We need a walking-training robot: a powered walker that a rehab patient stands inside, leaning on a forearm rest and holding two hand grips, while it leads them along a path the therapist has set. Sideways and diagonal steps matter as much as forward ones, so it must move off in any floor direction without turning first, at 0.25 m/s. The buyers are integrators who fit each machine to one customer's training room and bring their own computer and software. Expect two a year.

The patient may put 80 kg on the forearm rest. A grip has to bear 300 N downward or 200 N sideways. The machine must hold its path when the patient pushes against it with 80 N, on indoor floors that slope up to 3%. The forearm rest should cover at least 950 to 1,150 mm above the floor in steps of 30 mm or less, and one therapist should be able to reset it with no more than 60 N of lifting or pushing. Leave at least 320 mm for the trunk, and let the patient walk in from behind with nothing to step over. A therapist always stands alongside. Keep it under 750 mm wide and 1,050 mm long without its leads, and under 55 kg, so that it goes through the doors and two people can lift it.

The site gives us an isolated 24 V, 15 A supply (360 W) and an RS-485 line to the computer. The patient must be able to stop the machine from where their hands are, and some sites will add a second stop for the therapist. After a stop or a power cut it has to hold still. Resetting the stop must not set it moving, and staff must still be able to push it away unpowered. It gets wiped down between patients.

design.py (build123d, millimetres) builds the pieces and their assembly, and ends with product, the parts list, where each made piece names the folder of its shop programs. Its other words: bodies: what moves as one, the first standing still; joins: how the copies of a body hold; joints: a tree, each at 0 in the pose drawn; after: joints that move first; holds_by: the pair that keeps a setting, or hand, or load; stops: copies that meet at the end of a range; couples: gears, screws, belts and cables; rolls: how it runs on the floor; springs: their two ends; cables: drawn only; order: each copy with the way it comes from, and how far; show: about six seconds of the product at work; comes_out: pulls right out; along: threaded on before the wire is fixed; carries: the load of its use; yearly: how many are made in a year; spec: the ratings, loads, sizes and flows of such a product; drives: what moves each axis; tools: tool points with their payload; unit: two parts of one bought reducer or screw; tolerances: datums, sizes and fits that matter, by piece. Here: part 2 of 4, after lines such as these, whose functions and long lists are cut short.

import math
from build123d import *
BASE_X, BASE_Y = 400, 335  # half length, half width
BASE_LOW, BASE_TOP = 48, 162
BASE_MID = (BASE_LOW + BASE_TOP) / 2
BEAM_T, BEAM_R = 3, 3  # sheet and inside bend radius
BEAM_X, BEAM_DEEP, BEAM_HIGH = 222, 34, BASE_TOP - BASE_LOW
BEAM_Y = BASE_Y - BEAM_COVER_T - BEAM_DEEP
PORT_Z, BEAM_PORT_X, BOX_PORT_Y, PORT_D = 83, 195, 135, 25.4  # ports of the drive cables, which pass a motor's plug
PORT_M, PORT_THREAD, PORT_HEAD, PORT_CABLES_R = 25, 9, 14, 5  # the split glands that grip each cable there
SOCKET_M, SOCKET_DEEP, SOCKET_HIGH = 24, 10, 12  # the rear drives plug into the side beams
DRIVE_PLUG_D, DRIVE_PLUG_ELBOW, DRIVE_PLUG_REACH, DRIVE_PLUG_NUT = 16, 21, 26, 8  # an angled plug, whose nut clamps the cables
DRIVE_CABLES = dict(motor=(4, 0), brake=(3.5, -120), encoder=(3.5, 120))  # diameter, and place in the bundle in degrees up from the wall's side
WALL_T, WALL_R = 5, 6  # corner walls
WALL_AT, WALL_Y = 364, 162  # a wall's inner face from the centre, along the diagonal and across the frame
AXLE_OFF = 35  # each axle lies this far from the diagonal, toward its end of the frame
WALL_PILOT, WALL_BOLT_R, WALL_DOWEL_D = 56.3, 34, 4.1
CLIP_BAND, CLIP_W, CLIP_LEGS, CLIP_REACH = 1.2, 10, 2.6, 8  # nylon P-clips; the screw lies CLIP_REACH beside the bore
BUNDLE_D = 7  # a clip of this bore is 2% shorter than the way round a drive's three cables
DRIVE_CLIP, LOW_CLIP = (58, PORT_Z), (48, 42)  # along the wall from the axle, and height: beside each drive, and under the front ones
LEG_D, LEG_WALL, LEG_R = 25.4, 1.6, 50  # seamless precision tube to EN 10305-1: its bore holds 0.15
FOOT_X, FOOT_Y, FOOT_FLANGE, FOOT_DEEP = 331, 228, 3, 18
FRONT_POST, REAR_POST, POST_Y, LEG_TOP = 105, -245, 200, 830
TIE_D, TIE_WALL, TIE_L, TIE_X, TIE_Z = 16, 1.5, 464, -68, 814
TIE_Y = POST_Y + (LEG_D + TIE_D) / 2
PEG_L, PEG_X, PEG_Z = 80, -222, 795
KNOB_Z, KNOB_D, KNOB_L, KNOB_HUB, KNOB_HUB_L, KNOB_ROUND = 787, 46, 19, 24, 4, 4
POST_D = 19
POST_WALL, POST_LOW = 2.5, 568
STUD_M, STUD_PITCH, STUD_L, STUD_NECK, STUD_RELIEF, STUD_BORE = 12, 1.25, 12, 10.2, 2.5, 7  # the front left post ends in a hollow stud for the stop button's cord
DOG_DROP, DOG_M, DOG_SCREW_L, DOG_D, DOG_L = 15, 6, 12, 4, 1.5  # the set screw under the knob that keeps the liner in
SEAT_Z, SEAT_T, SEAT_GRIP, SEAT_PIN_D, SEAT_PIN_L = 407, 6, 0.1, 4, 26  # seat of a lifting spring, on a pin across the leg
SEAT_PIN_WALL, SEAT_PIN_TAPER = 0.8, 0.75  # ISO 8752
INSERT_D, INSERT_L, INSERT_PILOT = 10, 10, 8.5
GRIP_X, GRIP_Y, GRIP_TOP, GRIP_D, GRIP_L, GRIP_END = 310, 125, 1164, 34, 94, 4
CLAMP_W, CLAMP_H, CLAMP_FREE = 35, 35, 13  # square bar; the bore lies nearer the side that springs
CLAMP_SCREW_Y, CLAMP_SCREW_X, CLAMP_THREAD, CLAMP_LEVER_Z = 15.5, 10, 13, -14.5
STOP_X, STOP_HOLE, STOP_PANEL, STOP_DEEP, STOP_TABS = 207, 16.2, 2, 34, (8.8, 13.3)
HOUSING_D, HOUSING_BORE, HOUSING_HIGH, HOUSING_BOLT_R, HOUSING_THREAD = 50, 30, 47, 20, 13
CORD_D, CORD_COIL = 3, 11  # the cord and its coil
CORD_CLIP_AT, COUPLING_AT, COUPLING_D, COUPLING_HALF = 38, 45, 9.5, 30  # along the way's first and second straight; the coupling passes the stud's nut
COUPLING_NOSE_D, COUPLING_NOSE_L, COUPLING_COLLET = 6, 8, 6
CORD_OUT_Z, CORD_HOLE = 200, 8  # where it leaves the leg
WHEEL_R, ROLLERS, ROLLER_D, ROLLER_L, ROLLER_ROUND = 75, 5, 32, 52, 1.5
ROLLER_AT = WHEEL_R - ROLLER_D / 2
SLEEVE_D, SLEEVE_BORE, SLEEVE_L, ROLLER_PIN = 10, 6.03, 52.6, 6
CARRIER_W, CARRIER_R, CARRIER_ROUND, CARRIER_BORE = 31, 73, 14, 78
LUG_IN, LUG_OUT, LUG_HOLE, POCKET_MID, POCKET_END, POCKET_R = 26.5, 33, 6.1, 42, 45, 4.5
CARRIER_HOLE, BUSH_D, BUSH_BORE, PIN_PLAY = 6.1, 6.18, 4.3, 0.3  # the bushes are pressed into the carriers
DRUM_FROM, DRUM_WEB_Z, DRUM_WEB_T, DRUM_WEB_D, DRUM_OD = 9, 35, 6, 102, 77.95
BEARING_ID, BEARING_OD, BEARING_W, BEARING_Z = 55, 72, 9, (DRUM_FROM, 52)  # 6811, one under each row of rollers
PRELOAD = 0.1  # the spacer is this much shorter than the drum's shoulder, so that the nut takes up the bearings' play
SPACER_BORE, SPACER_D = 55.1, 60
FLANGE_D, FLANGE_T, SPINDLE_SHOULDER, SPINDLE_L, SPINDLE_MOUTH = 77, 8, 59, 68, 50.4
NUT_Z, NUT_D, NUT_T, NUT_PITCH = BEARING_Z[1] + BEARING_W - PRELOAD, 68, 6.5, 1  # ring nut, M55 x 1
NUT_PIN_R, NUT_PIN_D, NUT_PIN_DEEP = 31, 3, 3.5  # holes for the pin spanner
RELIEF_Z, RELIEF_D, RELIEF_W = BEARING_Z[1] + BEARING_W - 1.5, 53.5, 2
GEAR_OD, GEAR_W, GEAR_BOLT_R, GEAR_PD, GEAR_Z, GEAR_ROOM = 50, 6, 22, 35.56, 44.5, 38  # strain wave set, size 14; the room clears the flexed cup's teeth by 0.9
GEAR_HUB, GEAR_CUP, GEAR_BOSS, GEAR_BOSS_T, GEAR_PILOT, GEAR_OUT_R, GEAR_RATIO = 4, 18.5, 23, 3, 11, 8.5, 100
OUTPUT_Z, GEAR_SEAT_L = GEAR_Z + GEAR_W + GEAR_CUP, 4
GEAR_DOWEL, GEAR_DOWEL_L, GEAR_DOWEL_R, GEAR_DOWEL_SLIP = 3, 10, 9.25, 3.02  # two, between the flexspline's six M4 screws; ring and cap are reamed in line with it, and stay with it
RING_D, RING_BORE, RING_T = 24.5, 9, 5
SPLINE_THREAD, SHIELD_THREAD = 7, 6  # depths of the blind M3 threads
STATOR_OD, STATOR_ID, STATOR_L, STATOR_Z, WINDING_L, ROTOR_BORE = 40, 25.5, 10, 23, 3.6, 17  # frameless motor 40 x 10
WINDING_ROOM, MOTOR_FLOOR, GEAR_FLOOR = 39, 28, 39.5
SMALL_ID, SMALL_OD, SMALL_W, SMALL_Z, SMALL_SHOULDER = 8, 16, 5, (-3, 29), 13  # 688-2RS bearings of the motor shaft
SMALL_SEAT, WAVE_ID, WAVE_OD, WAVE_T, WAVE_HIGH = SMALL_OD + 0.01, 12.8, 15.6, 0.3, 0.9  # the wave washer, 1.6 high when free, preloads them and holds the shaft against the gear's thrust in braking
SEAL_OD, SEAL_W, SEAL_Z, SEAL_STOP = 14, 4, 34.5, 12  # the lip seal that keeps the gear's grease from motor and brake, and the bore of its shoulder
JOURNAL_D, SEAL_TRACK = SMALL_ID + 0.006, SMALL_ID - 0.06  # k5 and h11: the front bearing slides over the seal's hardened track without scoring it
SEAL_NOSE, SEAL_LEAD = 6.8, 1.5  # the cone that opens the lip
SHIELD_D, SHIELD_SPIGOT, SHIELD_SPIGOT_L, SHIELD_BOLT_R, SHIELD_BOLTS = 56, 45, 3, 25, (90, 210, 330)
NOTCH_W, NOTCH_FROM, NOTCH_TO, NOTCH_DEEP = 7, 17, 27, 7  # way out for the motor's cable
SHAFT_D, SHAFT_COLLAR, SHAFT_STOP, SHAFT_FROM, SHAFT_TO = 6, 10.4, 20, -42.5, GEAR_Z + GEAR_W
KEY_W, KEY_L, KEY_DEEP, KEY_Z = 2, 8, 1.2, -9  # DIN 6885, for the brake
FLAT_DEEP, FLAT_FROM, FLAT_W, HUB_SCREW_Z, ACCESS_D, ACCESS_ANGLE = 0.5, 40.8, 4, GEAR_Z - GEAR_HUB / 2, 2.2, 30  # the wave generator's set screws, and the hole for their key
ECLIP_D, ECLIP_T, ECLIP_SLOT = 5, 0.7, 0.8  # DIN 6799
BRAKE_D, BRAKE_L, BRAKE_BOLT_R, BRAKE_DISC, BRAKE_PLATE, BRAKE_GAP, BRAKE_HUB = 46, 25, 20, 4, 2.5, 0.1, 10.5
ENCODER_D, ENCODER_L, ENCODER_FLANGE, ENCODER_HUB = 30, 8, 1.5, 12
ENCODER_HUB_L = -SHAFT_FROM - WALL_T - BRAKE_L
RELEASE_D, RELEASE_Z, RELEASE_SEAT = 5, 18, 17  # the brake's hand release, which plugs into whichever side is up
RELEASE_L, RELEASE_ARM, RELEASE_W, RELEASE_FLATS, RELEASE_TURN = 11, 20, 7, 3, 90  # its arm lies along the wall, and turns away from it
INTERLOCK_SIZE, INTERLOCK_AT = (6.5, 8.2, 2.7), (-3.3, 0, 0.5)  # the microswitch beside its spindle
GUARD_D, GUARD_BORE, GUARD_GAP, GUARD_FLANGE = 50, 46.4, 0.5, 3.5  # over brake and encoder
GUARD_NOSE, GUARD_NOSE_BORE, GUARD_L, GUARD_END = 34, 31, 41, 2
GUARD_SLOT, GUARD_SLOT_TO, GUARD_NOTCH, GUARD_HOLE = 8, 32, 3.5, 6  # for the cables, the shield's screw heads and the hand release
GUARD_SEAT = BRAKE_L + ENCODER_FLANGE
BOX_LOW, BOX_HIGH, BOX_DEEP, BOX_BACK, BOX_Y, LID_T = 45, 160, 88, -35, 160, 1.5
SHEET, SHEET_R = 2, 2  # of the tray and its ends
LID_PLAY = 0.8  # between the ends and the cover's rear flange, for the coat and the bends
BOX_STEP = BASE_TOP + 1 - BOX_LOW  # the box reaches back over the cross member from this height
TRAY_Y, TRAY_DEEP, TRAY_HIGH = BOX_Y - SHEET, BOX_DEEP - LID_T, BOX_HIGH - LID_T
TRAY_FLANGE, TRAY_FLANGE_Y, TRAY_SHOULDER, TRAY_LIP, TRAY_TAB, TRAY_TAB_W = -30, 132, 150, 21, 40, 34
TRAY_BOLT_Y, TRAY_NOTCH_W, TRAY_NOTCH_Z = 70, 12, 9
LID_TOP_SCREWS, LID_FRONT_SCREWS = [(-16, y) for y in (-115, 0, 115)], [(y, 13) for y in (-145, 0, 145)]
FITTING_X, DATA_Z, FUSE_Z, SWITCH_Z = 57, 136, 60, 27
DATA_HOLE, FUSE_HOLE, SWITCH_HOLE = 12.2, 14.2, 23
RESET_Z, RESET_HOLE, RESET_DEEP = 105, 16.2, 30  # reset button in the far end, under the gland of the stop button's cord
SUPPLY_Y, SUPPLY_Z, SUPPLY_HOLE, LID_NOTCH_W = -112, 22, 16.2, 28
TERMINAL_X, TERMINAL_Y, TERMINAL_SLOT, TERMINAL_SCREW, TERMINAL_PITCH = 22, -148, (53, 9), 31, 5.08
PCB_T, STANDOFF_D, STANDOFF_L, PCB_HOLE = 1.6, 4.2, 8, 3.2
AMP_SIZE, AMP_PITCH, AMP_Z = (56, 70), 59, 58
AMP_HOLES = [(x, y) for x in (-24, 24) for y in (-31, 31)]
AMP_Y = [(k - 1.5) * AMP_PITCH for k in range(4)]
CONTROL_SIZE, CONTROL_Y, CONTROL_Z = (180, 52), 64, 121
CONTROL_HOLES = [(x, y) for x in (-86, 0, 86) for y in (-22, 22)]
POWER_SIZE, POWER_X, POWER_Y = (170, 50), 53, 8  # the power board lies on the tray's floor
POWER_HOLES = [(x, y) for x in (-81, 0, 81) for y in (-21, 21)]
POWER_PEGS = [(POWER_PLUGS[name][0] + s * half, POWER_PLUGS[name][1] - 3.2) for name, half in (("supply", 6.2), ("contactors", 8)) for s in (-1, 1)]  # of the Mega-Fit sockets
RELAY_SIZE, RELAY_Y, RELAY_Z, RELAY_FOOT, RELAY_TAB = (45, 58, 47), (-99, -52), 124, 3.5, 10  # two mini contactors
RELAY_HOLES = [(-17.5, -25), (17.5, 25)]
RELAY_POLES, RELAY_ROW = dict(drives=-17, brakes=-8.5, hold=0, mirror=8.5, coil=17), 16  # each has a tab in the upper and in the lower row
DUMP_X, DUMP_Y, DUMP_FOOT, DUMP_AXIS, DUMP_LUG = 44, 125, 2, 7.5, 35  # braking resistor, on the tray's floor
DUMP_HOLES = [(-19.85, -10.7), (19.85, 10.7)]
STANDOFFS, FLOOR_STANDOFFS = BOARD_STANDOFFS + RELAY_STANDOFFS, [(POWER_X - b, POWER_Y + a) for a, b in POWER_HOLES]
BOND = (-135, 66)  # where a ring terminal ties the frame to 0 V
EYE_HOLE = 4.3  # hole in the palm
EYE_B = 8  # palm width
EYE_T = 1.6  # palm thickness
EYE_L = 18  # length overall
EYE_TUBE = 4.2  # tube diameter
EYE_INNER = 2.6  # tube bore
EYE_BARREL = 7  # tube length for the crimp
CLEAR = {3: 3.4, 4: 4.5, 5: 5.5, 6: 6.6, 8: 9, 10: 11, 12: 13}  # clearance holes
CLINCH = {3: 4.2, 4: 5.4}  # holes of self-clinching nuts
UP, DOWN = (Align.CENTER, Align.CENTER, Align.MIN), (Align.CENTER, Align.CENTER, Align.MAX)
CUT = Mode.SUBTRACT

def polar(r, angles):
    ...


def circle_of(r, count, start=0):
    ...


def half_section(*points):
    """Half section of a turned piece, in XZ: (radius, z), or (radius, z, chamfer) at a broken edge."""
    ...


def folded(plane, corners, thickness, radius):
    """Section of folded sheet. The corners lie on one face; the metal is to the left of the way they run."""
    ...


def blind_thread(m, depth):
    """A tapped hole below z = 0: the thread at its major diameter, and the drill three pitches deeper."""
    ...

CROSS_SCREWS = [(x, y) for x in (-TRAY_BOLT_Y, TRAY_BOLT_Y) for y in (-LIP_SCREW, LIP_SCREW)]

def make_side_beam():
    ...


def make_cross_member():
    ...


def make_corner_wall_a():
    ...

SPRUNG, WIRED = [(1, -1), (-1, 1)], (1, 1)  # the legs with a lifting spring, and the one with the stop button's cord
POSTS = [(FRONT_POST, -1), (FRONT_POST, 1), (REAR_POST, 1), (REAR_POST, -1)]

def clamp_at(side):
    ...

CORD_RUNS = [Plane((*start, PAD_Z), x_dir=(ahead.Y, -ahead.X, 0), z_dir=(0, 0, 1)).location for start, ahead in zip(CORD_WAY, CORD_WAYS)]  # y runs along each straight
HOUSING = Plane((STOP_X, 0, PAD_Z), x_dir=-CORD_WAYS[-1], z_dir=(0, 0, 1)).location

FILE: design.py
# ================================================================ drive
def make_spindle():
    """The wheel's fixed axle, and the housing of motor and gear."""
    seat, stator, recess, wall = (BEARING_ID - 0.005) / 2, (STATOR_OD + 0.05) / 2, (GEAR_OD + 0.01) / 2, SMALL_Z[1] + SMALL_W
    with BuildPart() as spindle:
        revolve(half_section((SHIELD_SPIGOT / 2, 0, 0.3), (FLANGE_D / 2, 0, 0.5), (FLANGE_D / 2, FLANGE_T, 0.5), (SPINDLE_SHOULDER / 2, FLANGE_T), (SPINDLE_SHOULDER / 2, DRUM_FROM), (seat, DRUM_FROM),
                             (seat, RELIEF_Z), (RELIEF_D / 2, RELIEF_Z), (RELIEF_D / 2, RELIEF_Z + RELIEF_W), (seat, RELIEF_Z + RELIEF_W), (seat, SPINDLE_L, 0.8),
                             (SPINDLE_MOUTH / 2, SPINDLE_L, 0.3), (SPINDLE_MOUTH / 2, GEAR_Z + GEAR_SEAT_L + 1), (recess, GEAR_Z + GEAR_SEAT_L),
                             (recess, GEAR_Z), (GEAR_ROOM / 2, GEAR_Z), (GEAR_ROOM / 2, GEAR_FLOOR), (SEAL_STOP / 2, GEAR_FLOOR), (SEAL_STOP / 2, SEAL_Z + SEAL_W),
                             (SEAL_OD / 2, SEAL_Z + SEAL_W), (SEAL_OD / 2, wall, 0.3), (SMALL_SEAT / 2, wall),
                             (SMALL_SEAT / 2, MOTOR_FLOOR, 0.5), (WINDING_ROOM / 2, MOTOR_FLOOR), (WINDING_ROOM / 2, STATOR_Z), (stator, STATOR_Z), (stator, SHIELD_SPIGOT_L + 0.5, 0.5),
                             (SHIELD_SPIGOT / 2, SHIELD_SPIGOT_L + 0.5)), Axis.Z)
        with BuildSketch():
            with Locations((NOTCH_TO - 6, 0)):
                SlotOverall(12, NOTCH_W)
        extrude(amount=NOTCH_DEEP, mode=CUT)
        with PolarLocations(WALL_BOLT_R, 4, 45):
            Hole(5 / 2)
        with PolarLocations(WALL_BOLT_R, 2, 90):  # either hole takes the dowel, as the cables must point
            Hole(4 / 2)
        with Locations(*[Location((x, y, 0), (180, 0, 0)) for x, y in polar(SHIELD_BOLT_R, SHIELD_BOLTS)]):
            add(blind_thread(3, SHIELD_THREAD), mode=CUT)
        with Locations((0, 0, GEAR_Z)), PolarLocations(GEAR_BOLT_R, 6):
            add(blind_thread(3, SPLINE_THREAD), mode=CUT)
        with Locations(Rot(0, 0, ACCESS_ANGLE) * Location((0, 0, HUB_SCREW_Z), (0, 90, 0))):
            Cylinder(ACCESS_D / 2, BEARING_ID, align=UP, mode=CUT)
    return spindle.part


def make_bearing_nut():
    """Its land bears on the inner ring only."""
    with BuildPart() as nut:
        revolve(half_section((BEARING_ID / 2, 0), (SPACER_D / 2, 0), (SPACER_D / 2, 0.5), (NUT_D / 2, 0.5, 0.3), (NUT_D / 2, NUT_T), (BEARING_ID / 2, NUT_T)), Axis.Z)
        with Locations((0, 0, NUT_T)), PolarLocations(NUT_PIN_R, 4):
            Hole(NUT_PIN_D / 2, NUT_PIN_DEEP)
    return nut.part


SPACER_L = BEARING_Z[1] - BEARING_Z[0] - BEARING_W - PRELOAD


def make_bearing_spacer():
    with BuildPart() as spacer:
        revolve(half_section((SPACER_BORE / 2, 0), (SPACER_D / 2, 0), (SPACER_D / 2, SPACER_L), (SPACER_BORE / 2, SPACER_L, 0.3)), Axis.Z)
    return spacer.part


def make_end_shield():
    """Carries the rear bearing, centres the drive in the wall, and is the brake's friction face."""
    spigot, floor = (SHIELD_SPIGOT - 0.06) / 2, SMALL_Z[0] - WAVE_HIGH
    with BuildPart() as shield:
        revolve(half_section((SMALL_SHOULDER / 2, -WALL_T), (SHIELD_D / 2, -WALL_T, 0.3), (SHIELD_D / 2, 0), (spigot, 0), (spigot, SHIELD_SPIGOT_L, 0.4), (SMALL_SEAT / 2, SHIELD_SPIGOT_L, 0.5),
                             (SMALL_SEAT / 2, floor), (SMALL_SHOULDER / 2, floor)), Axis.Z)
        with BuildSketch():
            with Locations((NOTCH_FROM + 10, 0)):
                SlotOverall(20, NOTCH_W)
        extrude(amount=WALL_T, both=True, mode=CUT)
        with Locations(*polar(SHIELD_BOLT_R, SHIELD_BOLTS)):
            Hole(CLEAR[3] / 2)
        with PolarLocations(BRAKE_BOLT_R, 3, 60):
            Hole(3 / 2)
    return shield.part


def make_motor_shaft(track=SEAL_TRACK):
    end, journal, collar, seat = (SHAFT_D - 0.01) / 2, JOURNAL_D / 2, SHAFT_COLLAR / 2, (ROTOR_BORE - 0.03) / 2
    rear, rotor, gear = SMALL_Z[0] + SMALL_W, STATOR_Z - STATOR_L - 2, GEAR_Z - GEAR_HUB
    with BuildPart() as shaft:
        revolve(half_section((0, SHAFT_FROM), (end, SHAFT_FROM, 0.5), (end, SMALL_Z[0] - 1), (journal, SMALL_Z[0] - 1, 0.4), (journal, rear), (collar, rear), (collar, rotor), (seat, rotor, 0.5),
                             (seat, STATOR_Z + 2), (SHAFT_STOP / 2, STATOR_Z + 2), (SHAFT_STOP / 2, MOTOR_FLOOR - 1), (collar, MOTOR_FLOOR - 1), (collar, SMALL_Z[1]), (journal, SMALL_Z[1]),
                             (journal, SEAL_Z), (track / 2, SEAL_Z + 0.5), (track / 2, gear - SEAL_LEAD), (SEAL_NOSE / 2, gear), (end, gear), (end, SHAFT_TO, 0.4), (0, SHAFT_TO)), Axis.Z)
        with BuildSketch(Plane.YZ.offset(SHAFT_D / 2 - KEY_DEEP)):
            with Locations((0, KEY_Z)):
                SlotOverall(KEY_L, KEY_W, rotation=90)
        extrude(amount=KEY_W, mode=CUT)
        with Locations((SHAFT_D / 2 - FLAT_DEEP, 0, FLAT_FROM)):  # a short flat, whose end keeps the wave generator on
            Box(SHAFT_D, SHAFT_D, FLAT_W, align=(Align.MIN, Align.CENTER, Align.MIN), mode=CUT)
    return shaft.part


def make_clamp_ring():
    """Lies in the flexspline's cup, and is the nut of its six screws."""
    with BuildPart() as clamp:
        with BuildSketch():
            Circle(RING_D / 2)
            Circle(RING_BORE / 2, mode=CUT)
            with PolarLocations(GEAR_OUT_R, 6):
                Circle(4 / 2, mode=CUT)
            with PolarLocations(GEAR_DOWEL_R, 2, 90):
                Circle(GEAR_DOWEL / 2, mode=CUT)
        extrude(amount=RING_T)
    return clamp.part


GUARD_NOTCHES = [-angle for angle in SHIELD_BOLTS]


def make_drive_guard():
    """Keeps shoes, laces and fluff from brake and encoder; z = 0 is the end shield's face."""
    step, inside = GUARD_SEAT + GUARD_FLANGE, GUARD_L - GUARD_END
    with BuildPart() as guard:
        revolve(half_section((GUARD_BORE / 2, GUARD_GAP, 0.5), (GUARD_D / 2, GUARD_GAP), (GUARD_D / 2, step, 1.5), (GUARD_NOSE / 2, step), (GUARD_NOSE / 2, GUARD_L, 1.5), (0, GUARD_L),
                             (0, inside), (GUARD_NOSE_BORE / 2, inside), (GUARD_NOSE_BORE / 2, GUARD_SEAT), (GUARD_BORE / 2, GUARD_SEAT)), Axis.Z)
        Box(GUARD_D, GUARD_SLOT, GUARD_SLOT_TO, align=(Align.MIN, Align.CENTER, Align.MIN), mode=CUT)
        with Locations(*[Rot(0, 0, angle) for angle in GUARD_NOTCHES]):
            Box(GUARD_D, GUARD_SLOT, GUARD_NOTCH, align=(Align.MIN, Align.CENTER, Align.MIN), mode=CUT)
        with PolarLocations(BRAKE_BOLT_R, 3, 60):
            Hole(CLEAR[3] / 2)
        with Locations((0, 0, RELEASE_Z)):
            Cylinder(GUARD_HOLE / 2, 2 * GUARD_D, rotation=(90, 0, 0), mode=CUT)
    return guard.part


# ================================================================ electrical box
TRAY_CORNERS = [(TRAY_FLANGE, TRAY_HIGH - SHEET), (0, TRAY_HIGH - SHEET), (0, 0), (TRAY_DEEP, 0), (TRAY_DEEP, TRAY_TAB)]
TRAY_BOLTS = [(y, BASE_MID + z - BOX_LOW) for y, z in CROSS_SCREWS]
TRAY_PORTS = [(y, PORT_Z - BOX_LOW) for y in (-BOX_PORT_Y, BOX_PORT_Y)]
DUMP_SCREWS = [(DUMP_X + x, DUMP_Y + y) for x, y in DUMP_HOLES]
LID_CORNERS = [(BOX_BACK + LID_T, BOX_STEP), (BOX_BACK + LID_T, TRAY_HIGH), (TRAY_DEEP, TRAY_HIGH), (TRAY_DEEP, 2)]
TERMINAL_SCREWS = [(TERMINAL_X + x, TERMINAL_Y) for x in (-TERMINAL_SCREW, TERMINAL_SCREW)]


def make_box_tray():
    with BuildPart() as tray:
        extrude(folded(Plane.XZ, TRAY_CORNERS, SHEET, SHEET_R), TRAY_Y, both=True)
        with Locations(*[(0, s * (TRAY_FLANGE_Y + TRAY_Y) / 2, TRAY_SHOULDER) for s in (-1, 1)]):  # the top flange stops short of the ends
            Box(-2 * TRAY_FLANGE, TRAY_Y - TRAY_FLANGE_Y, BOX_HIGH, align=UP, mode=CUT)
        with BuildSketch(Plane.YZ.offset(TRAY_DEEP)):  # the front lip: a tab for the gland, notches for the driver
            with Locations((0, TRAY_LIP)):
                Rectangle(2 * BOX_Y, TRAY_TAB, align=(Align.CENTER, Align.MIN))
            with Locations((SUPPLY_Y, 0)):
                Rectangle(TRAY_TAB_W, 2 * TRAY_TAB, mode=CUT)
            with Locations((-TRAY_BOLT_Y, TRAY_NOTCH_Z), (TRAY_BOLT_Y, TRAY_NOTCH_Z)):
                Rectangle(TRAY_NOTCH_W, TRAY_LIP, align=(Align.CENTER, Align.MIN))
            with Locations((SUPPLY_Y, SUPPLY_Z)):
                Circle(SUPPLY_HOLE / 2)
            with Locations(*LID_FRONT_SCREWS):
                Circle(CLINCH[4] / 2)
        extrude(amount=-SHEET, mode=CUT)
        with BuildSketch(Plane.YZ):
            for d, places in ((CLEAR[4], TRAY_BOLTS), (PORT_D, TRAY_PORTS), (STANDOFF_D, STANDOFFS), (CLINCH[4], [BOND])):
                with Locations(*places):
                    Circle(d / 2)
        extrude(amount=SHEET, mode=CUT)
        with BuildSketch():
            for d, places in ((STANDOFF_D, FLOOR_STANDOFFS), (CLINCH[3], DUMP_SCREWS)):
                with Locations(*places):
                    Circle(d / 2)
        extrude(amount=SHEET, mode=CUT)
        with Locations(*[(x, y, TRAY_HIGH) for x, y in LID_TOP_SCREWS]):
            Cylinder(CLINCH[4] / 2, SHEET, align=DOWN, mode=CUT)
    return tray.part


def box_end(holes):
    rear = BOX_BACK + LID_T + LID_PLAY
    corners = [(0, 0), (TRAY_DEEP, 0), (TRAY_DEEP, TRAY_HIGH), (rear, TRAY_HIGH), (rear, BOX_STEP), (0, BOX_STEP)]
    with BuildPart() as end:
        with BuildSketch() as plan:
            Polygon(*corners, align=None)
            fillet(plan.vertices().group_by(Axis.Y)[0], SHEET_R + SHEET)
            fillet(plan.vertices().group_by(Axis.Y)[-1], SHEET_R)
            for d, z in holes:
                with Locations((FITTING_X, z)):
                    Circle(d / 2, mode=CUT)
        extrude(amount=SHEET)
    return end.part


def make_box_end_right():
    return box_end([(DATA_HOLE, DATA_Z), (FUSE_HOLE, FUSE_Z), (SWITCH_HOLE, SWITCH_Z)])


def make_box_end_left():
    return box_end([(DATA_HOLE, DATA_Z), (RESET_HOLE, RESET_Z)])


def make_box_cover():
    with BuildPart() as lid:
        extrude(folded(Plane.XZ, LID_CORNERS, LID_T, SHEET_R), BOX_Y, both=True)
        with BuildSketch(Plane.YZ.offset(TRAY_DEEP)):
            with Locations((SUPPLY_Y, 0)):
                SlotCenterToCenter(2 * SUPPLY_Z, LID_NOTCH_W, rotation=90)
            with Locations(*LID_FRONT_SCREWS):
                Circle(CLEAR[4] / 2)
        extrude(amount=LID_T, mode=CUT)
        with BuildSketch(Plane.XY.offset(TRAY_HIGH)):
            with Locations((TERMINAL_X, TERMINAL_Y)):
                Rectangle(*TERMINAL_SLOT)
            for d, places in ((CLEAR[4], LID_TOP_SCREWS), (CLINCH[3], TERMINAL_SCREWS)):
                with Locations(*places):
                    Circle(d / 2)
        extrude(amount=LID_T, mode=CUT)
    return lid.part


def bare_board(size, holes):
    with BuildPart() as board:
        with BuildSketch():
            Rectangle(*size)
            with Locations(*holes):
                Circle(PCB_HOLE / 2, mode=CUT)
        extrude(amount=PCB_T)
    return board.part


def make_amplifier_board():
    return bare_board(AMP_SIZE, AMP_HOLES)


def make_controller_board():
    return bare_board(CONTROL_SIZE, CONTROL_HOLES)


def make_power_board():
    with BuildPart() as board:
        add(bare_board(POWER_SIZE, POWER_HOLES))
        with Locations(*POWER_PEGS):
            Hole(3 / 2)
    return board.part


# ================================================================ bought: fasteners and bearings
def socket_screw(m, length, head, high, key, button):
    with BuildPart() as screw:
        with BuildSketch(Plane.XZ):
            with BuildLine():
                rim = 0.15 * high if button else 0.9 * high
                Polyline((0, high), (0, -length), (0.38 * m, -length), (m / 2, 0.12 * m - length), (m / 2, 0), (head / 2, 0), (head / 2, rim))
                if button:
                    RadiusArc((head / 2, rim), (0.62 * key, high), -0.6 * head)
                    Line((0.62 * key, high), (0, high))
                else:
                    Polyline((head / 2, rim), (0.45 * head, high), (0, high))
            make_face()
        revolve(axis=Axis.Z)
        with BuildSketch(Plane.XY.offset(high)):
            RegularPolygon(key / 2, 6, major_radius=False)
        extrude(amount=-0.55 * high, mode=CUT)
    return screw.part


def make_cap_screw(m, length):  # ISO 4762
    head, key = {3: (5.5, 2.5), 4: (7, 3)}[m]
    return socket_screw(m, length, head, m, key, False)


def make_button_screw(m, length):  # ISO 7380
    head, key = {3: (5.7, 2), 4: (7.6, 2.5), 5: (9.5, 3), 6: (10.5, 4), 8: (14, 5), 10: (17.5, 6)}[m]
    return socket_screw(m, length, head, 0.55 * m, key, True)


def make_set_screw(m, length):  # ISO 4026
    with BuildPart() as screw:
        revolve(half_section((0, 0), (0, -length), (m / 2, -length, 0.12 * m), (m / 2, 0)), Axis.Z)
        with BuildSketch():
            RegularPolygon(m / 4, 6, major_radius=False)
        extrude(amount=-0.4 * m, mode=CUT)
    return screw.part


def make_dog_screw():  # ISO 4028, short dog point
    with BuildPart() as screw:
        add(make_set_screw(DOG_M, DOG_SCREW_L - DOG_L))
        with Locations((0, 0, -DOG_SCREW_L)):
            Cylinder(DOG_D / 2, DOG_L, align=UP)
    return screw.part


def hexagon(flats, high, bore=0):
    with BuildPart() as nut:
        with BuildSketch():
            RegularPolygon(flats / 2, 6, major_radius=False)
            if bore:
                Circle(bore / 2, mode=CUT)
        extrude(amount=high)
    return nut.part


def make_foot_screw():  # ISO 4017 M10 x 20: a spanner reaches it from the side, over the wheel
    with BuildPart() as screw:
        add(hexagon(16, 6.4))
        revolve(half_section((0, 0), (0, -20), (5, -20, 0.6), (5, 0)), Axis.Z)
    return screw.part


def make_stud_nut():  # ISO 4035
    return hexagon(18, 6, STUD_M)


def make_clinch_nut(m):
    """The sheet's face is z = 0."""
    body, high = {3: (6.3, 1.5), 4: (7.9, 2)}[m]
    with BuildPart() as nut:
        Cylinder(body / 2, high, align=UP)
        Cylinder(CLINCH[m] / 2, 0.9, align=DOWN)
        Hole(m / 2)
    return nut.part


def make_wave_washer():
    """Three waves, at its working height."""
    wave = (WAVE_HIGH - WAVE_T) / 2
    rims = [Edge.make_spline([(x, y, wave + wave * math.cos(3 * math.atan2(y, x))) for x, y in circle_of(d / 2, 36)], periodic=True) for d in (WAVE_ID, WAVE_OD)]
    with BuildPart() as washer:
        extrude(Face.make_surface_from_curves(*rims), amount=WAVE_T, dir=(0, 0, 1))
    return washer.part


def ring(bore, outside, high, edge=0):
    with BuildPart() as plain:
        Cylinder(outside / 2, high, align=UP)
        if edge:
            chamfer(plain.edges().filter_by(GeomType.CIRCLE), edge)
        if bore:
            Hole(bore / 2)
    return plain.part


def make_dowel(d, length):  # ISO 2338
    return ring(0, d, length, d / 10)


def make_seat_pin():  # ISO 8752
    with BuildPart() as pin:
        Cylinder(SEAT_PIN_D / 2, SEAT_PIN_L, align=UP)
        chamfer(pin.edges().filter_by(GeomType.CIRCLE), SEAT_PIN_TAPER, SEAT_PIN_WALL / 2)
        Hole(SEAT_PIN_D / 2 - SEAT_PIN_WALL)
        Box(SEAT_PIN_D, 0.5, SEAT_PIN_L, align=(Align.MIN, Align.CENTER, Align.MIN), mode=CUT)
    return pin.part


def make_standoff():
    return ring(3, STANDOFF_D, STANDOFF_L)


def make_small_bearing_inner():
    return ring(SMALL_ID, 10.6, SMALL_W)


def make_small_bearing_outer():
    return ring(10.7, SMALL_OD, SMALL_W, 0.3)


def make_shaft_seal():
    """A rubber-covered case with a sprung lip; the gear lies at +z."""
    r, case = SEAL_TRACK / 2, SEAL_OD / 2
    with BuildPart() as seal:
        revolve(half_section((case, 0, 0.2), (case, SEAL_W, 0.3), (case - 0.8, SEAL_W), (case - 0.8, 1.1), (r + 1.2, 1.1), (r + 1.2, SEAL_W - 0.2), (r + 0.9, SEAL_W - 0.2), (r, SEAL_W - 1.1),
                             (r + 0.8, 1.1), (r + 0.8, 0)), Axis.Z)
        with Locations((0, 0, SEAL_W - 1.4)):
            Torus(r + 1.4, 0.3)  # garter spring
    return seal.part


def make_wheel_bearing_inner():
    with BuildPart() as race:
        revolve(half_section((BEARING_ID / 2, 0, 0.3), (30.2, 0), (30.2, BEARING_W), (BEARING_ID / 2, BEARING_W, 0.3)), Axis.Z)
    return race.part


def make_wheel_bearing_outer():
    """With its balls and both seals."""
    with BuildPart() as race:
        revolve(half_section((30.25, 0.4), (33.3, 0.4), (33.3, 0), (BEARING_OD / 2, 0, 0.3), (BEARING_OD / 2, BEARING_W, 0.3), (33.3, BEARING_W), (33.3, BEARING_W - 0.4), (30.25, BEARING_W - 0.4)), Axis.Z)
    return race.part


def make_e_clip():  # DIN 6799 5, open toward +x
    with BuildPart() as clip:
        with BuildSketch():
            Circle(5.5)
            Circle(ECLIP_D / 2, mode=CUT)
            Polygon((0, -2.05), (6, -2.05), (6, 2.05), (0, 2.05), align=None, mode=CUT)
        extrude(amount=ECLIP_T)
    return clip.part


def make_key():
    with BuildPart() as key:
        with BuildSketch():
            SlotOverall(KEY_L, KEY_W)
        extrude(amount=KEY_W)
    return key.part


def make_roller_pin():
    r, groove = (ROLLER_PIN - 0.02) / 2, -LUG_OUT - PIN_PLAY - ECLIP_SLOT
    with BuildPart() as pin:
        revolve(half_section((0, LUG_OUT + 1.5), (0, groove - 1.7), (r, groove - 1.7, 0.5), (r, groove), (ECLIP_D / 2, groove), (ECLIP_D / 2, groove + ECLIP_SLOT), (r, groove + ECLIP_SLOT), (r, LUG_OUT),
                             (4.5, LUG_OUT), (4.5, LUG_OUT + 1.5, 0.4)), Axis.Z)
    return pin.part


def make_wood_insert():
    with BuildPart() as insert:
        revolve(half_section((3, 0), (INSERT_D / 2, 0), (INSERT_D / 2, -INSERT_L, 1), (3, -INSERT_L)), Axis.Z)
        with BuildSketch():
            RegularPolygon(3.1, 6, major_radius=False)
        extrude(amount=-2, mode=CUT)
    return insert.part


def make_tube_plug(d, wall):
    """The tube's end is z = 0; the four thin ribs give way in its bore."""
    with BuildPart() as plug:
        Cylinder(d / 2, 3, align=UP)
        fillet(plug.edges().group_by(Axis.Z)[-1], 1.2)
        Cylinder(d / 2 - wall - 1.2, 11, align=DOWN)
        with Locations(*[(0, 0, -2.4 * k) for k in range(1, 5)]):
            Cylinder(d / 2 - wall + 0.2, 0.9, align=UP)
        Cylinder(d / 2 - wall - 2.4, 11, align=DOWN, mode=CUT)
    return plug.part


def make_post_bush():
    """A rounded mouth for the cord's coil; the post's end is z = 0, and the thin ribs give way in its bore."""
    bore, inside = CORD_COIL + 1, POST_D / 2 - POST_WALL
    with BuildPart() as mouth:
        add(ring(bore, POST_D, 1.6))
        fillet(mouth.edges().group_by(Axis.Z)[-1], 1.2)
        with Locations((0, 0, -11)):
            add(ring(bore, 2 * inside - 0.8, 11))
        with Locations(*[(0, 0, -2.4 * k) for k in range(1, 5)]):
            add(ring(bore, 2 * inside + 0.4, 0.9))
    return mouth.part


def make_grip():
    """A barrelled sleeve; the stem's end is z = 0."""
    with BuildPart() as grip:
        with BuildSketch(Plane.XZ) as section:
            with BuildLine():
                low, bore = GRIP_END - GRIP_L, POST_D / 2 - 0.3
                Polyline((GRIP_D / 2 - 1, GRIP_END), (0, GRIP_END), (0, 0), (bore, 0), (bore, low), (GRIP_D / 2 - 3, low))
                ThreePointArc((GRIP_D / 2 - 3, low), (GRIP_D / 2, low / 3), (GRIP_D / 2 - 1, GRIP_END))
            make_face()
            fillet(section.vertices().sort_by(Axis.X)[-1], 5)
        revolve(axis=Axis.Z)
    return grip.part


def make_lever_stud():
    with BuildPart() as stud:
        revolve(half_section((0, -25), (3, -25, 0.6), (3, 0), (5, 0, 0.5), (5, 4), (4.3, 4), (4.3, 10), (1.7, 10), (1.7, 17.6), (3.2, 17.6), (3.2, 19.6), (0, 19.6)), Axis.Z)
    return stud.part


def make_lever():
    with BuildPart() as lever:
        for x, z, wide, high in ((0, 14, 8.7, 7), (13.5, 17.2, 7.6, 5.9), (29, 24, 9, 6.2), (45, 27.2, 9.5, 5.6)):
            with BuildSketch(Plane((x, 0, z), x_dir=(0, 1, 0), z_dir=(1, 0, 0))):
                Ellipse(wide / 2, high / 2)
        loft()
        with Locations((0, 0, 4)):
            Cone(7, 6.2, 16, align=UP)
        revolve(half_section((0, 4), (4.35, 4), (4.35, 10.3), (1.8, 10.3), (1.8, 17.5), (3.4, 17.5), (3.4, 21), (0, 21)), Axis.Z, mode=CUT)
    return lever.part


# ================================================================ bought: motor, gear, brake and encoder; z points away from the wheel's cap
def make_stator():
    with BuildPart() as stack:
        add(ring(STATOR_ID, STATOR_OD, STATOR_L))
        with PolarLocations(STATOR_ID / 2, 12):
            Box(2.4, 1.2, STATOR_L, align=UP, mode=CUT)
    return stack.part


def make_windings():
    with BuildPart() as windings:
        with Locations((0, 0, -WINDING_L), (0, 0, STATOR_L)):
            add(ring(STATOR_ID + 2.6, STATOR_OD - 3, WINDING_L))
        with Locations((0, 0, -WINDING_L), (0, 0, STATOR_L + WINDING_L)), PolarLocations(16.3, 12, 15):
            Box(7, 0.8, 1.5 * WINDING_L, mode=CUT)
    return windings.part


def make_hall_board():
    """With the first of the motor's leads, at +x."""
    with BuildPart() as board:
        with Locations((0, 0, STATOR_L + WINDING_L)):
            add(ring(STATOR_ID + 0.8, STATOR_OD - 3.4, 1.2))
            with Locations(*polar(16.3, (-7, 0, 7))):
                Cylinder(0.6, 3.4, align=UP)
    return board.part


def make_rotor():
    with BuildPart() as rotor:
        with Locations((0, 0, -2)):
            add(ring(ROTOR_BORE, STATOR_ID - 0.8, STATOR_L + 4))
            with PolarLocations(STATOR_ID / 2 - 0.4, 14):
                Box(4.2, 0.5, STATOR_L + 4, align=UP, mode=CUT)
    return rotor.part


def make_circular_spline():
    with BuildPart() as spline:
        add(ring(1.002 * GEAR_PD, GEAR_OD, GEAR_W, 0.5))
        with PolarLocations(GEAR_BOLT_R, 6):
            Hole(3.5 / 2)
    return spline.part


def make_flexspline():
    r, low, boss = 0.4965 * GEAR_PD, -GEAR_CUP, GEAR_BOSS / 2
    with BuildPart() as cup:
        revolve(half_section((GEAR_PILOT / 2, low), (boss, low), (boss, low + 0.2), (r - 1.7, low + 0.2), (r - 0.2, low + 1.7), (r - 0.2, -0.4), (r, 0), (r, GEAR_W), (r - 0.65, GEAR_W),
                             (r - 0.65, low + 1.9), (r - 1.9, low + 0.65), (boss, low + 0.65), (boss, low + GEAR_BOSS_T), (GEAR_PILOT / 2, low + GEAR_BOSS_T)), Axis.Z)
        with PolarLocations(GEAR_OUT_R, 6):
            Hole(CLEAR[4] / 2)
        with PolarLocations(GEAR_DOWEL_R, 2, 90):
            Hole(GEAR_DOWEL / 2)
    return cup.part


def keyway(length):
    """A hub's keyway toward +x."""
    with BuildPart() as slot:
        Box(SHAFT_D / 2 + 1, KEY_W, length, align=(Align.MIN, Align.CENTER, Align.MIN))
    return slot.part


HUB_SCREWS = [Location((0, 0, GEAR_W + GEAR_HUB / 2), turn) for turn in ((0, 90, 0), (90, 0, 0))]  # z runs out along each


def make_wave_generator():
    with BuildPart() as plug:
        revolve(half_section((SHAFT_D / 2, 0), (0.475 * GEAR_PD, 0), (0.475 * GEAR_PD, GEAR_W - 0.3), (15.6, GEAR_W - 0.3), (15.6, GEAR_W / 2), (13.6, GEAR_W / 2), (13.6, GEAR_W - 0.3),
                             (7.3, GEAR_W - 0.3), (7.3, GEAR_W + GEAR_HUB), (SHAFT_D / 2, GEAR_W + GEAR_HUB)), Axis.Z)
        with Locations(*HUB_SCREWS):
            Cylinder(3 / 2, GEAR_PD / 2, align=UP, mode=CUT)
    return plug.part


def make_brake_body():
    low = BRAKE_DISC + BRAKE_PLATE + BRAKE_GAP
    with BuildPart() as body:
        with Locations((0, 0, low)):
            add(ring(BRAKE_HUB + 1, BRAKE_D, BRAKE_L - low, 0.4))
        with PolarLocations(BRAKE_BOLT_R, 3, 60):
            Cylinder(2.5, low, align=UP)  # spacer sleeves
            Hole(1.6)
        with Locations(*[Location((0, s * RELEASE_SEAT, RELEASE_Z), (-90 * s, 0, 0)) for s in (-1, 1)]):
            Cylinder(RELEASE_D / 2 + 0.03, BRAKE_D, align=UP, mode=CUT)
            with Locations((0, 0, INTERLOCK_AT[2])):
                Box(INTERLOCK_SIZE[0] - INTERLOCK_AT[0], INTERLOCK_SIZE[1], BRAKE_D, align=(Align.MAX, Align.CENTER, Align.MIN), mode=CUT)
    return body.part

def make_brake_lever():
    """The last third of a quarter turn draws the brake's plate back, and it stays so until it is turned home; its cam is left undrawn"""
    with BuildPart() as lever:
        Cylinder(RELEASE_D / 2, RELEASE_L, align=UP)
        with Locations((0, 0, INTERLOCK_AT[2])), GridLocations(0, RELEASE_FLATS + RELEASE_D, 1, 2):
            Box(RELEASE_D, RELEASE_D, INTERLOCK_SIZE[2], align=UP, mode=CUT)
        with BuildSketch(Plane.XY.offset(RELEASE_L)):
            SlotCenterPoint((-RELEASE_ARM / 2, 0), (0, 0), RELEASE_W)
        extrude(amount=RELEASE_W)
    return lever.part


def make_brake_switch():
    """The lever's spindle holds it closed at home; halfway round, before the brake is free, a flat lets it open."""
    with BuildPart() as switch:
        with Locations(INTERLOCK_AT):
            Box(*INTERLOCK_SIZE, align=(Align.MAX, Align.CENTER, Align.MIN))
            with Locations(Location((0, 0, INTERLOCK_SIZE[2] / 2), (0, 90, 0))):
                Cylinder(0.6, -INTERLOCK_AT[0] - RELEASE_D / 2, align=UP)
    return switch.part


def make_brake_plate():
    with BuildPart() as plate:
        with Locations((0, 0, BRAKE_DISC)):
            add(ring(BRAKE_HUB + 1, BRAKE_D - 1, BRAKE_PLATE))
        with PolarLocations(BRAKE_BOLT_R, 3, 60):
            Hole(2.7)
    return plate.part


def make_brake_disc():
    with BuildPart() as disc:
        Cylinder(BRAKE_BOLT_R - 3.5, BRAKE_DISC, align=UP)
        Cylinder(BRAKE_HUB / 2, KEY_L, align=UP)
        Hole(SHAFT_D / 2)
        add(keyway(KEY_L), mode=CUT)
    return disc.part


def make_encoder_case():
    with BuildPart() as case:
        revolve(half_section((ENCODER_HUB / 2 + 0.3, 0), (BRAKE_D / 2, 0), (BRAKE_D / 2, ENCODER_FLANGE), (ENCODER_D / 2, ENCODER_FLANGE), (ENCODER_D / 2, ENCODER_L, 1), (ENCODER_HUB / 2 + 0.3, ENCODER_L),
                             (ENCODER_HUB / 2 + 0.3, ENCODER_L - 1.5), (ENCODER_D / 2 - 1.5, ENCODER_L - 1.5), (ENCODER_D / 2 - 1.5, ENCODER_FLANGE), (ENCODER_HUB / 2 + 0.3, ENCODER_FLANGE)), Axis.Z)
        with PolarLocations(BRAKE_BOLT_R, 3, 60):
            Hole(1.6)
    return case.part


def make_encoder_disc():
    with BuildPart() as disc:
        with Locations((0, 0, 1)):
            Cylinder(ENCODER_HUB / 2, ENCODER_HUB_L - 1, align=UP)
        with Locations((0, 0, ENCODER_L / 2)):
            Cylinder(ENCODER_D / 2 - 2.5, 0.6)
        Hole(SHAFT_D / 2)
        with Locations(Location((0, 0, ENCODER_HUB_L - 2.2), (0, 90, 0))):
            Cylinder(1.5, ENCODER_HUB, align=UP, mode=CUT)
    return disc.part


# ================================================================ bought: electrical fittings; the panel's outer face is z = 0
def make_grommet(panel):
    """Snap bushing: its four fingers catch behind the panel."""
    bore, barrel, head, tip = PORT_D / 2 - 2, PORT_D / 2 - 0.05, PORT_D / 2 + 1.5, -panel - 3
    with BuildPart() as grommet:
        revolve(half_section((bore, 1.6, 0.6), (head, 1.6, 0.5), (head, 0), (barrel, 0), (barrel, -panel), (barrel + 0.5, -panel), (barrel - 0.4, tip), (barrel - 1.1, tip), (barrel - 1.1, 0),
                             (bore, 0)), Axis.Z)
        with PolarLocations(PORT_D / 2, 4, 45):
            Box(4, 6, -tip, align=DOWN, mode=CUT)
    return grommet.part


def make_cord_grommet():
    """Strain relief bushing: its two halves pinch the cord as they snap into the leg, whose axis runs along x; their ridges are left undrawn"""
    r, wall = CORD_HOLE / 2, LEG_WALL + 0.6
    with BuildPart() as grommet:
        revolve(half_section((CORD_D / 2, 4.8), (r + 1.5, 4.8, 0.8), (r + 1.5, 0), (r, 0), (r, -wall), (r + 0.5, -wall), (r - 0.9, -7), (CORD_D / 2, -7)), Axis.Z)
        with GridLocations(0, 2 * CORD_HOLE - 0.9, 1, 2):
            Box(2 * CORD_HOLE, CORD_HOLE, 7, align=DOWN, mode=CUT)
        Box(0.3, CORD_HOLE, 7, align=DOWN, mode=CUT)
    return grommet.part


def coupling_half():
    """The mating face is z = 0; the nut at the far end closes a collet on the cord."""
    with BuildPart() as half:
        add(ring(0, COUPLING_D, COUPLING_HALF - COUPLING_COLLET, 0.5))
        with Locations((0, 0, COUPLING_HALF - COUPLING_COLLET)):
            add(hexagon(7, COUPLING_COLLET, CORD_D))
    return half.part


def make_cord_plug():
    with BuildPart() as body:
        add(coupling_half())
        Cylinder(COUPLING_NOSE_D / 2, COUPLING_NOSE_L, align=DOWN)
    return body.part


def make_cord_socket():
    with BuildPart() as body:
        add(coupling_half())
        Cylinder(COUPLING_NOSE_D / 2, COUPLING_NOSE_L, align=UP, mode=CUT)
    return body.part


def plug_key():
    with BuildPart() as key:
        Box(DRIVE_PLUG_D / 2 + 1, 2, SOCKET_HIGH, align=(Align.MIN, Align.CENTER, Align.MIN))
    return key.part


def make_drive_socket():
    collar, mouth = PORT_D / 2 - 0.2, DRIVE_PLUG_D / 2
    with BuildPart() as socket:
        revolve(half_section((0, -SOCKET_DEEP), (SOCKET_M / 2, -SOCKET_DEEP, 0.6), (SOCKET_M / 2, -2), (collar, -2), (collar, 0), (14.5, 0), (14.5, 2, 0.5), (10, 2), (10, SOCKET_HIGH),
                             (mouth, SOCKET_HIGH, 0.5), (mouth, 0), (0, 0)), Axis.Z)
        add(plug_key(), mode=CUT)
    return socket.part


def make_drive_plug():
    """The cables enter from +x."""
    nut = DRIVE_PLUG_REACH - DRIVE_PLUG_NUT
    with BuildPart() as body:
        revolve(half_section((0, 0), (DRIVE_PLUG_D / 2, 0, 0.5), (DRIVE_PLUG_D / 2, SOCKET_HIGH), (10, SOCKET_HIGH), (10, DRIVE_PLUG_ELBOW + 10, 1), (0, DRIVE_PLUG_ELBOW + 10)), Axis.Z)
        add(plug_key())
        with Locations(Location((0, 0, DRIVE_PLUG_ELBOW), (0, 90, 0))):
            Cylinder(DRIVE_PLUG_D / 2, nut, align=UP)
            with Locations((0, 0, nut)):
                add(hexagon(15, DRIVE_PLUG_NUT, BUNDLE_D))
    return body.part


def make_cable_clip(bore):
    """P-clip, shut on a cable that runs along y; the screw is at +x."""
    screw = bore / 2 + CLIP_REACH
    with BuildPart() as clip:
        with BuildSketch(Plane.XZ):
            with Locations((0, bore / 2 + CLIP_BAND)):
                Circle(bore / 2 + CLIP_BAND)
            Rectangle(screw + CLIP_W / 2, CLIP_LEGS, align=(Align.MIN, Align.MIN))
            with Locations((0, bore / 2 + CLIP_BAND)):
                Circle(bore / 2, mode=CUT)
        extrude(amount=CLIP_W / 2, both=True)
        with Locations((screw, 0)):
            Hole(4.4 / 2)
    return clip.part


def port_gland(cables):
    """Split gland: its cap squeezes a slit rubber insert onto each of the cables, which are given as (diameter, angle)."""
    with BuildPart() as gland:
        revolve(half_section((PORT_M / 2 - 3, -PORT_THREAD, 0.5), (PORT_M / 2, -PORT_THREAD, 0.7), (PORT_M / 2, 0), (13.5, 0), (13.5, PORT_HEAD, 3), (0, PORT_HEAD), (0, 0), (PORT_M / 2 - 3, 0)), Axis.Z)
        add(hexagon(29, 5, PORT_M))
        for d, angle in cables:
            with Locations(*polar(PORT_CABLES_R, [angle])):
                Hole(d / 2)
    return gland.part


def make_beam_gland():
    return port_gland(DRIVE_CABLES.values())


def make_cross_gland():
    """The rear drive's cables lie toward +x, the front drive's toward -x."""
    return port_gland([(d, turn) for d, angle in DRIVE_CABLES.values() for turn in (angle / 2, 180 - angle / 2)])


def make_gland(m, flats, high, cable):
    """Body, seal and dome nut, tightened on its cable."""
    with BuildPart() as gland:
        revolve(half_section((0, -7), (m / 2, -7, 0.7), (m / 2, 0), (0.48 * flats, 0), (0.48 * flats, high, 0.2 * flats), (0, high)), Axis.Z)
        with Locations((0, 0, 1)):
            add(hexagon(flats, 4.5))
        with Locations((0, 0, 6.5)):
            add(hexagon(flats, 0.64 * high - 6.5))
        Hole(cable / 2 + 0.1)
    return gland.part


def make_panel_nut(m, flats, high, panel=SHEET):
    with BuildPart() as nut:
        with Locations((0, 0, -panel - high)):
            add(hexagon(flats, high, m))
    return nut.part


def make_fuse_holder():
    with BuildPart() as holder:
        revolve(half_section((0, -38), (6, -38), (6, -12), (7, -12), (7, 0), (9, 0), (9, 3), (7.5, 3), (7.5, 10, 1), (0, 10)), Axis.Z)
        with Locations((0, 0, 10)):
            Box(12, 1.2, 3, mode=CUT)
        with Locations((0, 0, -38)):
            Box(6.3, 0.8, 5, align=DOWN)
        with Locations((0, -5.5, -34)):
            Box(4.8, 2, 0.8)
    return holder.part


def make_switch_body():
    r = SWITCH_HOLE / 2 - 0.15
    with BuildPart() as body:
        Cylinder(13, 2.2, align=UP)
        fillet(body.edges().group_by(Axis.Z)[-1], 1.1)
        Cylinder(r, 17, align=DOWN)
        with BuildSketch(Plane.XZ):  # sprung wings
            Polygon((-r, -SHEET), (-r - 0.8, -SHEET - 0.1), (0.2 - r, -16), (r - 0.2, -16), (r + 0.8, -SHEET - 0.1), (r, -SHEET), align=None)
        extrude(amount=2.5, both=True)
        with Locations((0, 0, -5)):
            Cylinder(9.65, 8, align=UP, mode=CUT)
        with Locations((0, -3.5, -17), (0, 3.5, -17)):
            Box(6.3, 0.8, 8, align=DOWN)
    return body.part


def make_switch_rocker():
    with BuildPart() as rocker:
        with BuildSketch(Plane.YZ):
            Polygon((-10, -5), (10, -5), (10, 5.2), (0, 2.2), (-10, 2.2), align=None)
        extrude(amount=10, both=True)
        Cylinder(9.6, 20, mode=Mode.INTERSECT)
    return rocker.part


def make_stop_body():
    with BuildPart() as body:
        revolve(half_section((0, -9.5), (8, -9.5), (8, 0), (10, 0), (10, 5, 0.8), (6.7, 5), (6.7, 0), (0, 0)), Axis.Z)
    return body.part


def make_stop_head():
    with BuildPart() as head:
        revolve(half_section((0, 4.2), (6.65, 4.2), (6.65, 13), (15, 13, 1), (15, 27), (0, 27)), Axis.Z)
        fillet(head.edges().group_by(Axis.Z)[-1], 7)
    return head.part


def make_stop_nut():
    with BuildPart() as nut:
        with Locations((0, 0, -STOP_PANEL - 4)):
            add(ring(16, 20, 4))
            with PolarLocations(10, 12):
                Cylinder(1, 4, align=UP, mode=CUT)
    return nut.part


def make_stop_contacts():
    with BuildPart() as contacts:
        with Locations((0, 0, -9.5)):
            Box(20, 20, 6, align=DOWN)
        fillet(contacts.edges().filter_by(Axis.Z), 2)
        with Locations((0, 0, -15.5)), GridLocations(STOP_TABS[0], 0, 2, 1):
            Box(8.5, 17.8, 12.5, align=DOWN)
        with Locations((0, 0, -STOP_DEEP)), GridLocations(*STOP_TABS, 2, 2):
            Box(2.8, 0.5, 6, align=UP)
    return contacts.part


def make_reset_button():
    with BuildPart() as button:
        revolve(half_section((0, 6 - RESET_DEEP), (7.3, 6 - RESET_DEEP), (7.3, -10), (8, -10), (8, 0), (9, 0), (9, 6, 0.5), (7.3, 6), (7.3, 8, 0.5), (0, 8)), Axis.Z)
        with Locations((0, 0, -RESET_DEEP)), GridLocations(0, 4, 1, 3):
            Box(2.8, 0.5, 6, align=UP)
    return button.part


def make_terminal_block():
    with BuildPart() as block:
        Box(2 * TERMINAL_SCREW + 8, 13, 3, align=UP)
        Box(TERMINAL_SLOT[0], 13, 13, align=UP)
        Box(TERMINAL_SLOT[0] - 1, TERMINAL_SLOT[1] - 1, 10, align=DOWN)
        with Locations((0, 0, 13)), GridLocations(TERMINAL_PITCH, 0, 10, 1):
            Cylinder(1.8, 3, align=DOWN, mode=CUT)
        with Locations((0, -6.5, 6)), GridLocations(TERMINAL_PITCH, 0, 10, 1):
            Box(3, 8, 3, mode=CUT)
        with GridLocations(2 * TERMINAL_SCREW, 0, 2, 1):
            Hole(1.6)
    return block.part


def make_bond_terminal():
    end = EYE_L - EYE_B / 2
    with BuildPart() as lug:
        with BuildSketch():
            Circle(EYE_B / 2)
            with Locations((EYE_B / 4, 0)):
                Rectangle(EYE_B / 2 + 0.2, EYE_B)
            Circle(EYE_HOLE / 2, mode=Mode.SUBTRACT)
        extrude(amount=EYE_T)
        with BuildSketch(Plane.YZ.offset(EYE_B / 2)):  # the flat palm opens into the tube
            with Locations((0, EYE_T / 2)):
                RectangleRounded(EYE_B, EYE_T, 0.2 * EYE_T)
        with BuildSketch(Plane.YZ.offset(end - EYE_BARREL)):
            with Locations((0, EYE_TUBE / 2)):
                RectangleRounded(EYE_TUBE, EYE_TUBE, EYE_TUBE / 2 - 0.02)  # as good as round
        loft()
        with BuildSketch(Plane.YZ.offset(end - EYE_BARREL)):
            with Locations((0, EYE_TUBE / 2)):
                Circle(EYE_TUBE / 2)
        extrude(amount=EYE_BARREL)
        with BuildSketch(Plane.YZ.offset(end)):
            with Locations((0, EYE_TUBE / 2)):
                Circle(EYE_INNER / 2)
        extrude(amount=-EYE_BARREL, mode=Mode.SUBTRACT)
        with Locations((end - EYE_BARREL + 1.3, 0, EYE_TUBE)):
            Cylinder(0.8, EYE_TUBE, mode=Mode.SUBTRACT)  # to see that the wire is home
    return lug.part


def make_dump_resistor():
    with BuildPart() as resistor:
        Box(49, 28, DUMP_FOOT, align=UP)
        Box(49, 14, 2 * DUMP_AXIS, align=UP)
        with Locations((0, 0, DUMP_AXIS)):
            Cylinder(1.2, 2 * DUMP_LUG + 2, rotation=(0, 90, 0))
        with Locations(*DUMP_HOLES):
            Hole(1.6)
    return resistor.part


def make_relay():
    with BuildPart() as relay:
        Box(*RELAY_SIZE, align=UP)
        with Locations(*[(x, s * RELAY_ROW, RELAY_SIZE[2]) for x in RELAY_POLES.values() for s in (-1, 1)]):
            Box(0.8, 6.3, RELAY_TAB, align=UP)
        with Locations(*[(x, y, RELAY_FOOT) for x, y in RELAY_HOLES]):
            Box(10, 8, RELAY_SIZE[2], align=UP, mode=CUT)
            Hole(CLEAR[3] / 2)
    return relay.part


# ================================================================ places
CORNERS = [(1, -1), (1, 1), (-1, 1), (-1, -1)]  # (end, side): +1 is the front and the left
CORNER_NAMES = ["front right", "front left", "rear left", "rear right"]
WHEEL_TURNED = [80, -90, -90, 68]
SIDES = (-1, 1)


def frame(origin, x, z):
    return Plane(origin, x_dir=x, z_dir=z).location


def axle(end, side):
    """Where the axle leaves the corner wall, and the way it points."""
    out = WALL_AT + WALL_T
    return Vector(end * (out + AXLE_OFF) / math.sqrt(2), side * (out - AXLE_OFF) / math.sqrt(2), WHEEL_R), Vector(end, side, 0).normalized()


def wall_at(end, side):
    return frame(axle(end, side)[0], (-side, end, 0), (end, side, 0))


def drive_at(end, side):
    """The cables leave along x, toward the front."""
    return frame(axle(end, side)[0], (1, -end * side, 0), (end, side, 0))


def on(places, *moves):
    """Each of the moves from each of the places."""
    return [place * move for place in places for move in moves]


def bolt_circle(points, z, flip=False):
    return [Location((x, y, z), (180 * flip, 0, 0)) for x, y in points]


def inward(z):
    return Location((0, 0, z), (180, 0, 0))


DRIVES = [drive_at(*c) for c in CORNERS]
WHEELS = [drive * Rot(0, 0, turned) for drive, turned in zip(DRIVES, WHEEL_TURNED)]
CARRIERS = on(WHEELS, Pos(0, 0, DRUM_WEB_Z) * Rot(0, 180, 0), Pos(0, 0, DRUM_WEB_Z + DRUM_WEB_T))
ROLLER_PLACES = on(CARRIERS, *[Rot(0, 0, (k + 0.5) * 360 / ROLLERS) * Pos(ROLLER_AT, 0, CARRIER_W / 2) * Rot(-90, 0, 0) for k in range(ROLLERS)])
BRAKES, ENCODERS, MOTORS, GEARS = (on(DRIVES, inward(z)) for z in (-WALL_T, -WALL_T - BRAKE_L, STATOR_Z, GEAR_Z + GEAR_W))
BEAMS = [frame((0, s * BEAM_Y, BASE_MID), (-s, 0, 0), (0, s, 0)) for s in SIDES]
CROSS = frame((BASE_X - BEAM_DEEP, 0, BASE_MID), (0, 1, 0), (1, 0, 0))
FEET = [Pos(e * FOOT_X, s * FOOT_Y, BASE_TOP) for e, s in CORNERS]
POST_AXES = [Pos(x, s * POST_Y, 0) * Rot(0, 0, 90 - 90 * s) for x, s in POSTS]  # y points outward
KNOBS = on(POST_AXES, Location((0, 0, KNOB_Z), (-90, 0, 0)))
TIES = [Pos(TIE_X, s * TIE_Y, TIE_Z) for s in SIDES]
PEG = Pos(PEG_X, 2 * POST_Y - TIE_Y, PEG_Z)
LEVERS = [clamp_at(s) * Location((0, -CLAMP_FREE, CLAMP_LEVER_Z), (90, 0, 0)) * Rot(0, 0, 90 - 100 * s) for s in SIDES]
CLIPS = [drive_at(end, side) * Pos(along, side * (WHEEL_R - z), -WALL_T) * Rot(180, 0, 0) * Rot(0, 0, 90 * side)
         for corners, (along, z) in ((CORNERS, DRIVE_CLIP), (CORNERS[:2], LOW_CLIP), (CORNERS[:2], (-LOW_CLIP[0], LOW_CLIP[1]))) for end, side in corners]
BOX = Pos(BASE_X, 0, BOX_LOW)
BACK = BOX * frame((0, 0, 0), (0, 1, 0), (1, 0, 0))  # the tray's back: x across, y up, z forward
LIP = BACK * Pos(0, 0, TRAY_DEEP)
RIGHT_END = BOX * Location((FITTING_X, -BOX_Y, 0), (90, 0, 0))
LEFT_END = BOX * Location((FITTING_X, BOX_Y, 0), (-90, 0, 180))
STOP = HOUSING * Pos(0, 0, HOUSING_HIGH)
COUPLING = CORD_RUNS[1] * Location((0, COUPLING_AT, COUPLING_D / 2 + CLIP_BAND), (-90, 0, 0))
SPRUNG_POSTS, WIRED_POST = [CORNERS.index(c) for c in SPRUNG], CORNERS.index(WIRED)
SEATS = [POST_AXES[k] * Pos(0, 0, SEAT_Z) for k in SPRUNG_POSTS]
CORD_OUT = Location((FOOT_X + LEG_D / 2, FOOT_Y, CORD_OUT_Z), (0, 90, 0))
RELEASES = [brake * Location((0, side * RELEASE_SEAT, RELEASE_Z), (-90 * side, 0, 0)) for brake, (_, side) in zip(BRAKES, CORNERS)]
AMPS = [BACK * Pos(y, AMP_Z, STANDOFF_L) for y in AMP_Y]
CONTROL = BACK * Pos(CONTROL_Y, CONTROL_Z, STANDOFF_L)
POWER = BOX * Pos(POWER_X, POWER_Y, STANDOFF_L) * Rot(0, 0, 90)
RELAYS = [BACK * Pos(y, RELAY_Z, STANDOFF_L) for y in RELAY_Y]
SOCKETS, BEAM_PORTS = ([frame((end * BEAM_PORT_X, s * BEAM_Y, PORT_Z), (end, 0, 0), (0, -s, 0)) for s in SIDES] for end in (-1, 1))  # x points to the nearest wall
CROSS_PORTS = [frame((BASE_X - BEAM_DEEP, s * BOX_PORT_Y, PORT_Z), (0, s, 0), (-1, 0, 0)) for s in SIDES]
ALL_STANDOFFS = on([BACK], *bolt_circle(STANDOFFS, 0)) + on([BOX], *bolt_circle(FLOOR_STANDOFFS, 0))
TRAY_NUTS = (on([BOX], *bolt_circle(LID_TOP_SCREWS, TRAY_HIGH - SHEET, True))
             + on([BACK], *bolt_circle(LID_FRONT_SCREWS, TRAY_DEEP - SHEET, True), *bolt_circle([BOND], 0, True)))
DATA_CABLE, SUPPLY_CABLE = 5, 8

if __name__ == "__main__":
    def copies(shape, places):
        return [place * shape for place in places]

    m4x6 = make_button_screw(4, 6)
    assembly = Compound(children=[
        # base
        *copies(make_side_beam(), BEAMS),  # Side beam
        CROSS * make_cross_member(),  # Cross member-1
        *copies(make_clinch_nut(4), on([CROSS], *bolt_circle(CROSS_SCREWS, BEAM_DEEP - BEAM_T, True))),  # Cross member nut
        *copies(make_corner_wall_a(), [wall_at(*CORNERS[k]) for k in (0, 2)]),  # Corner wall A
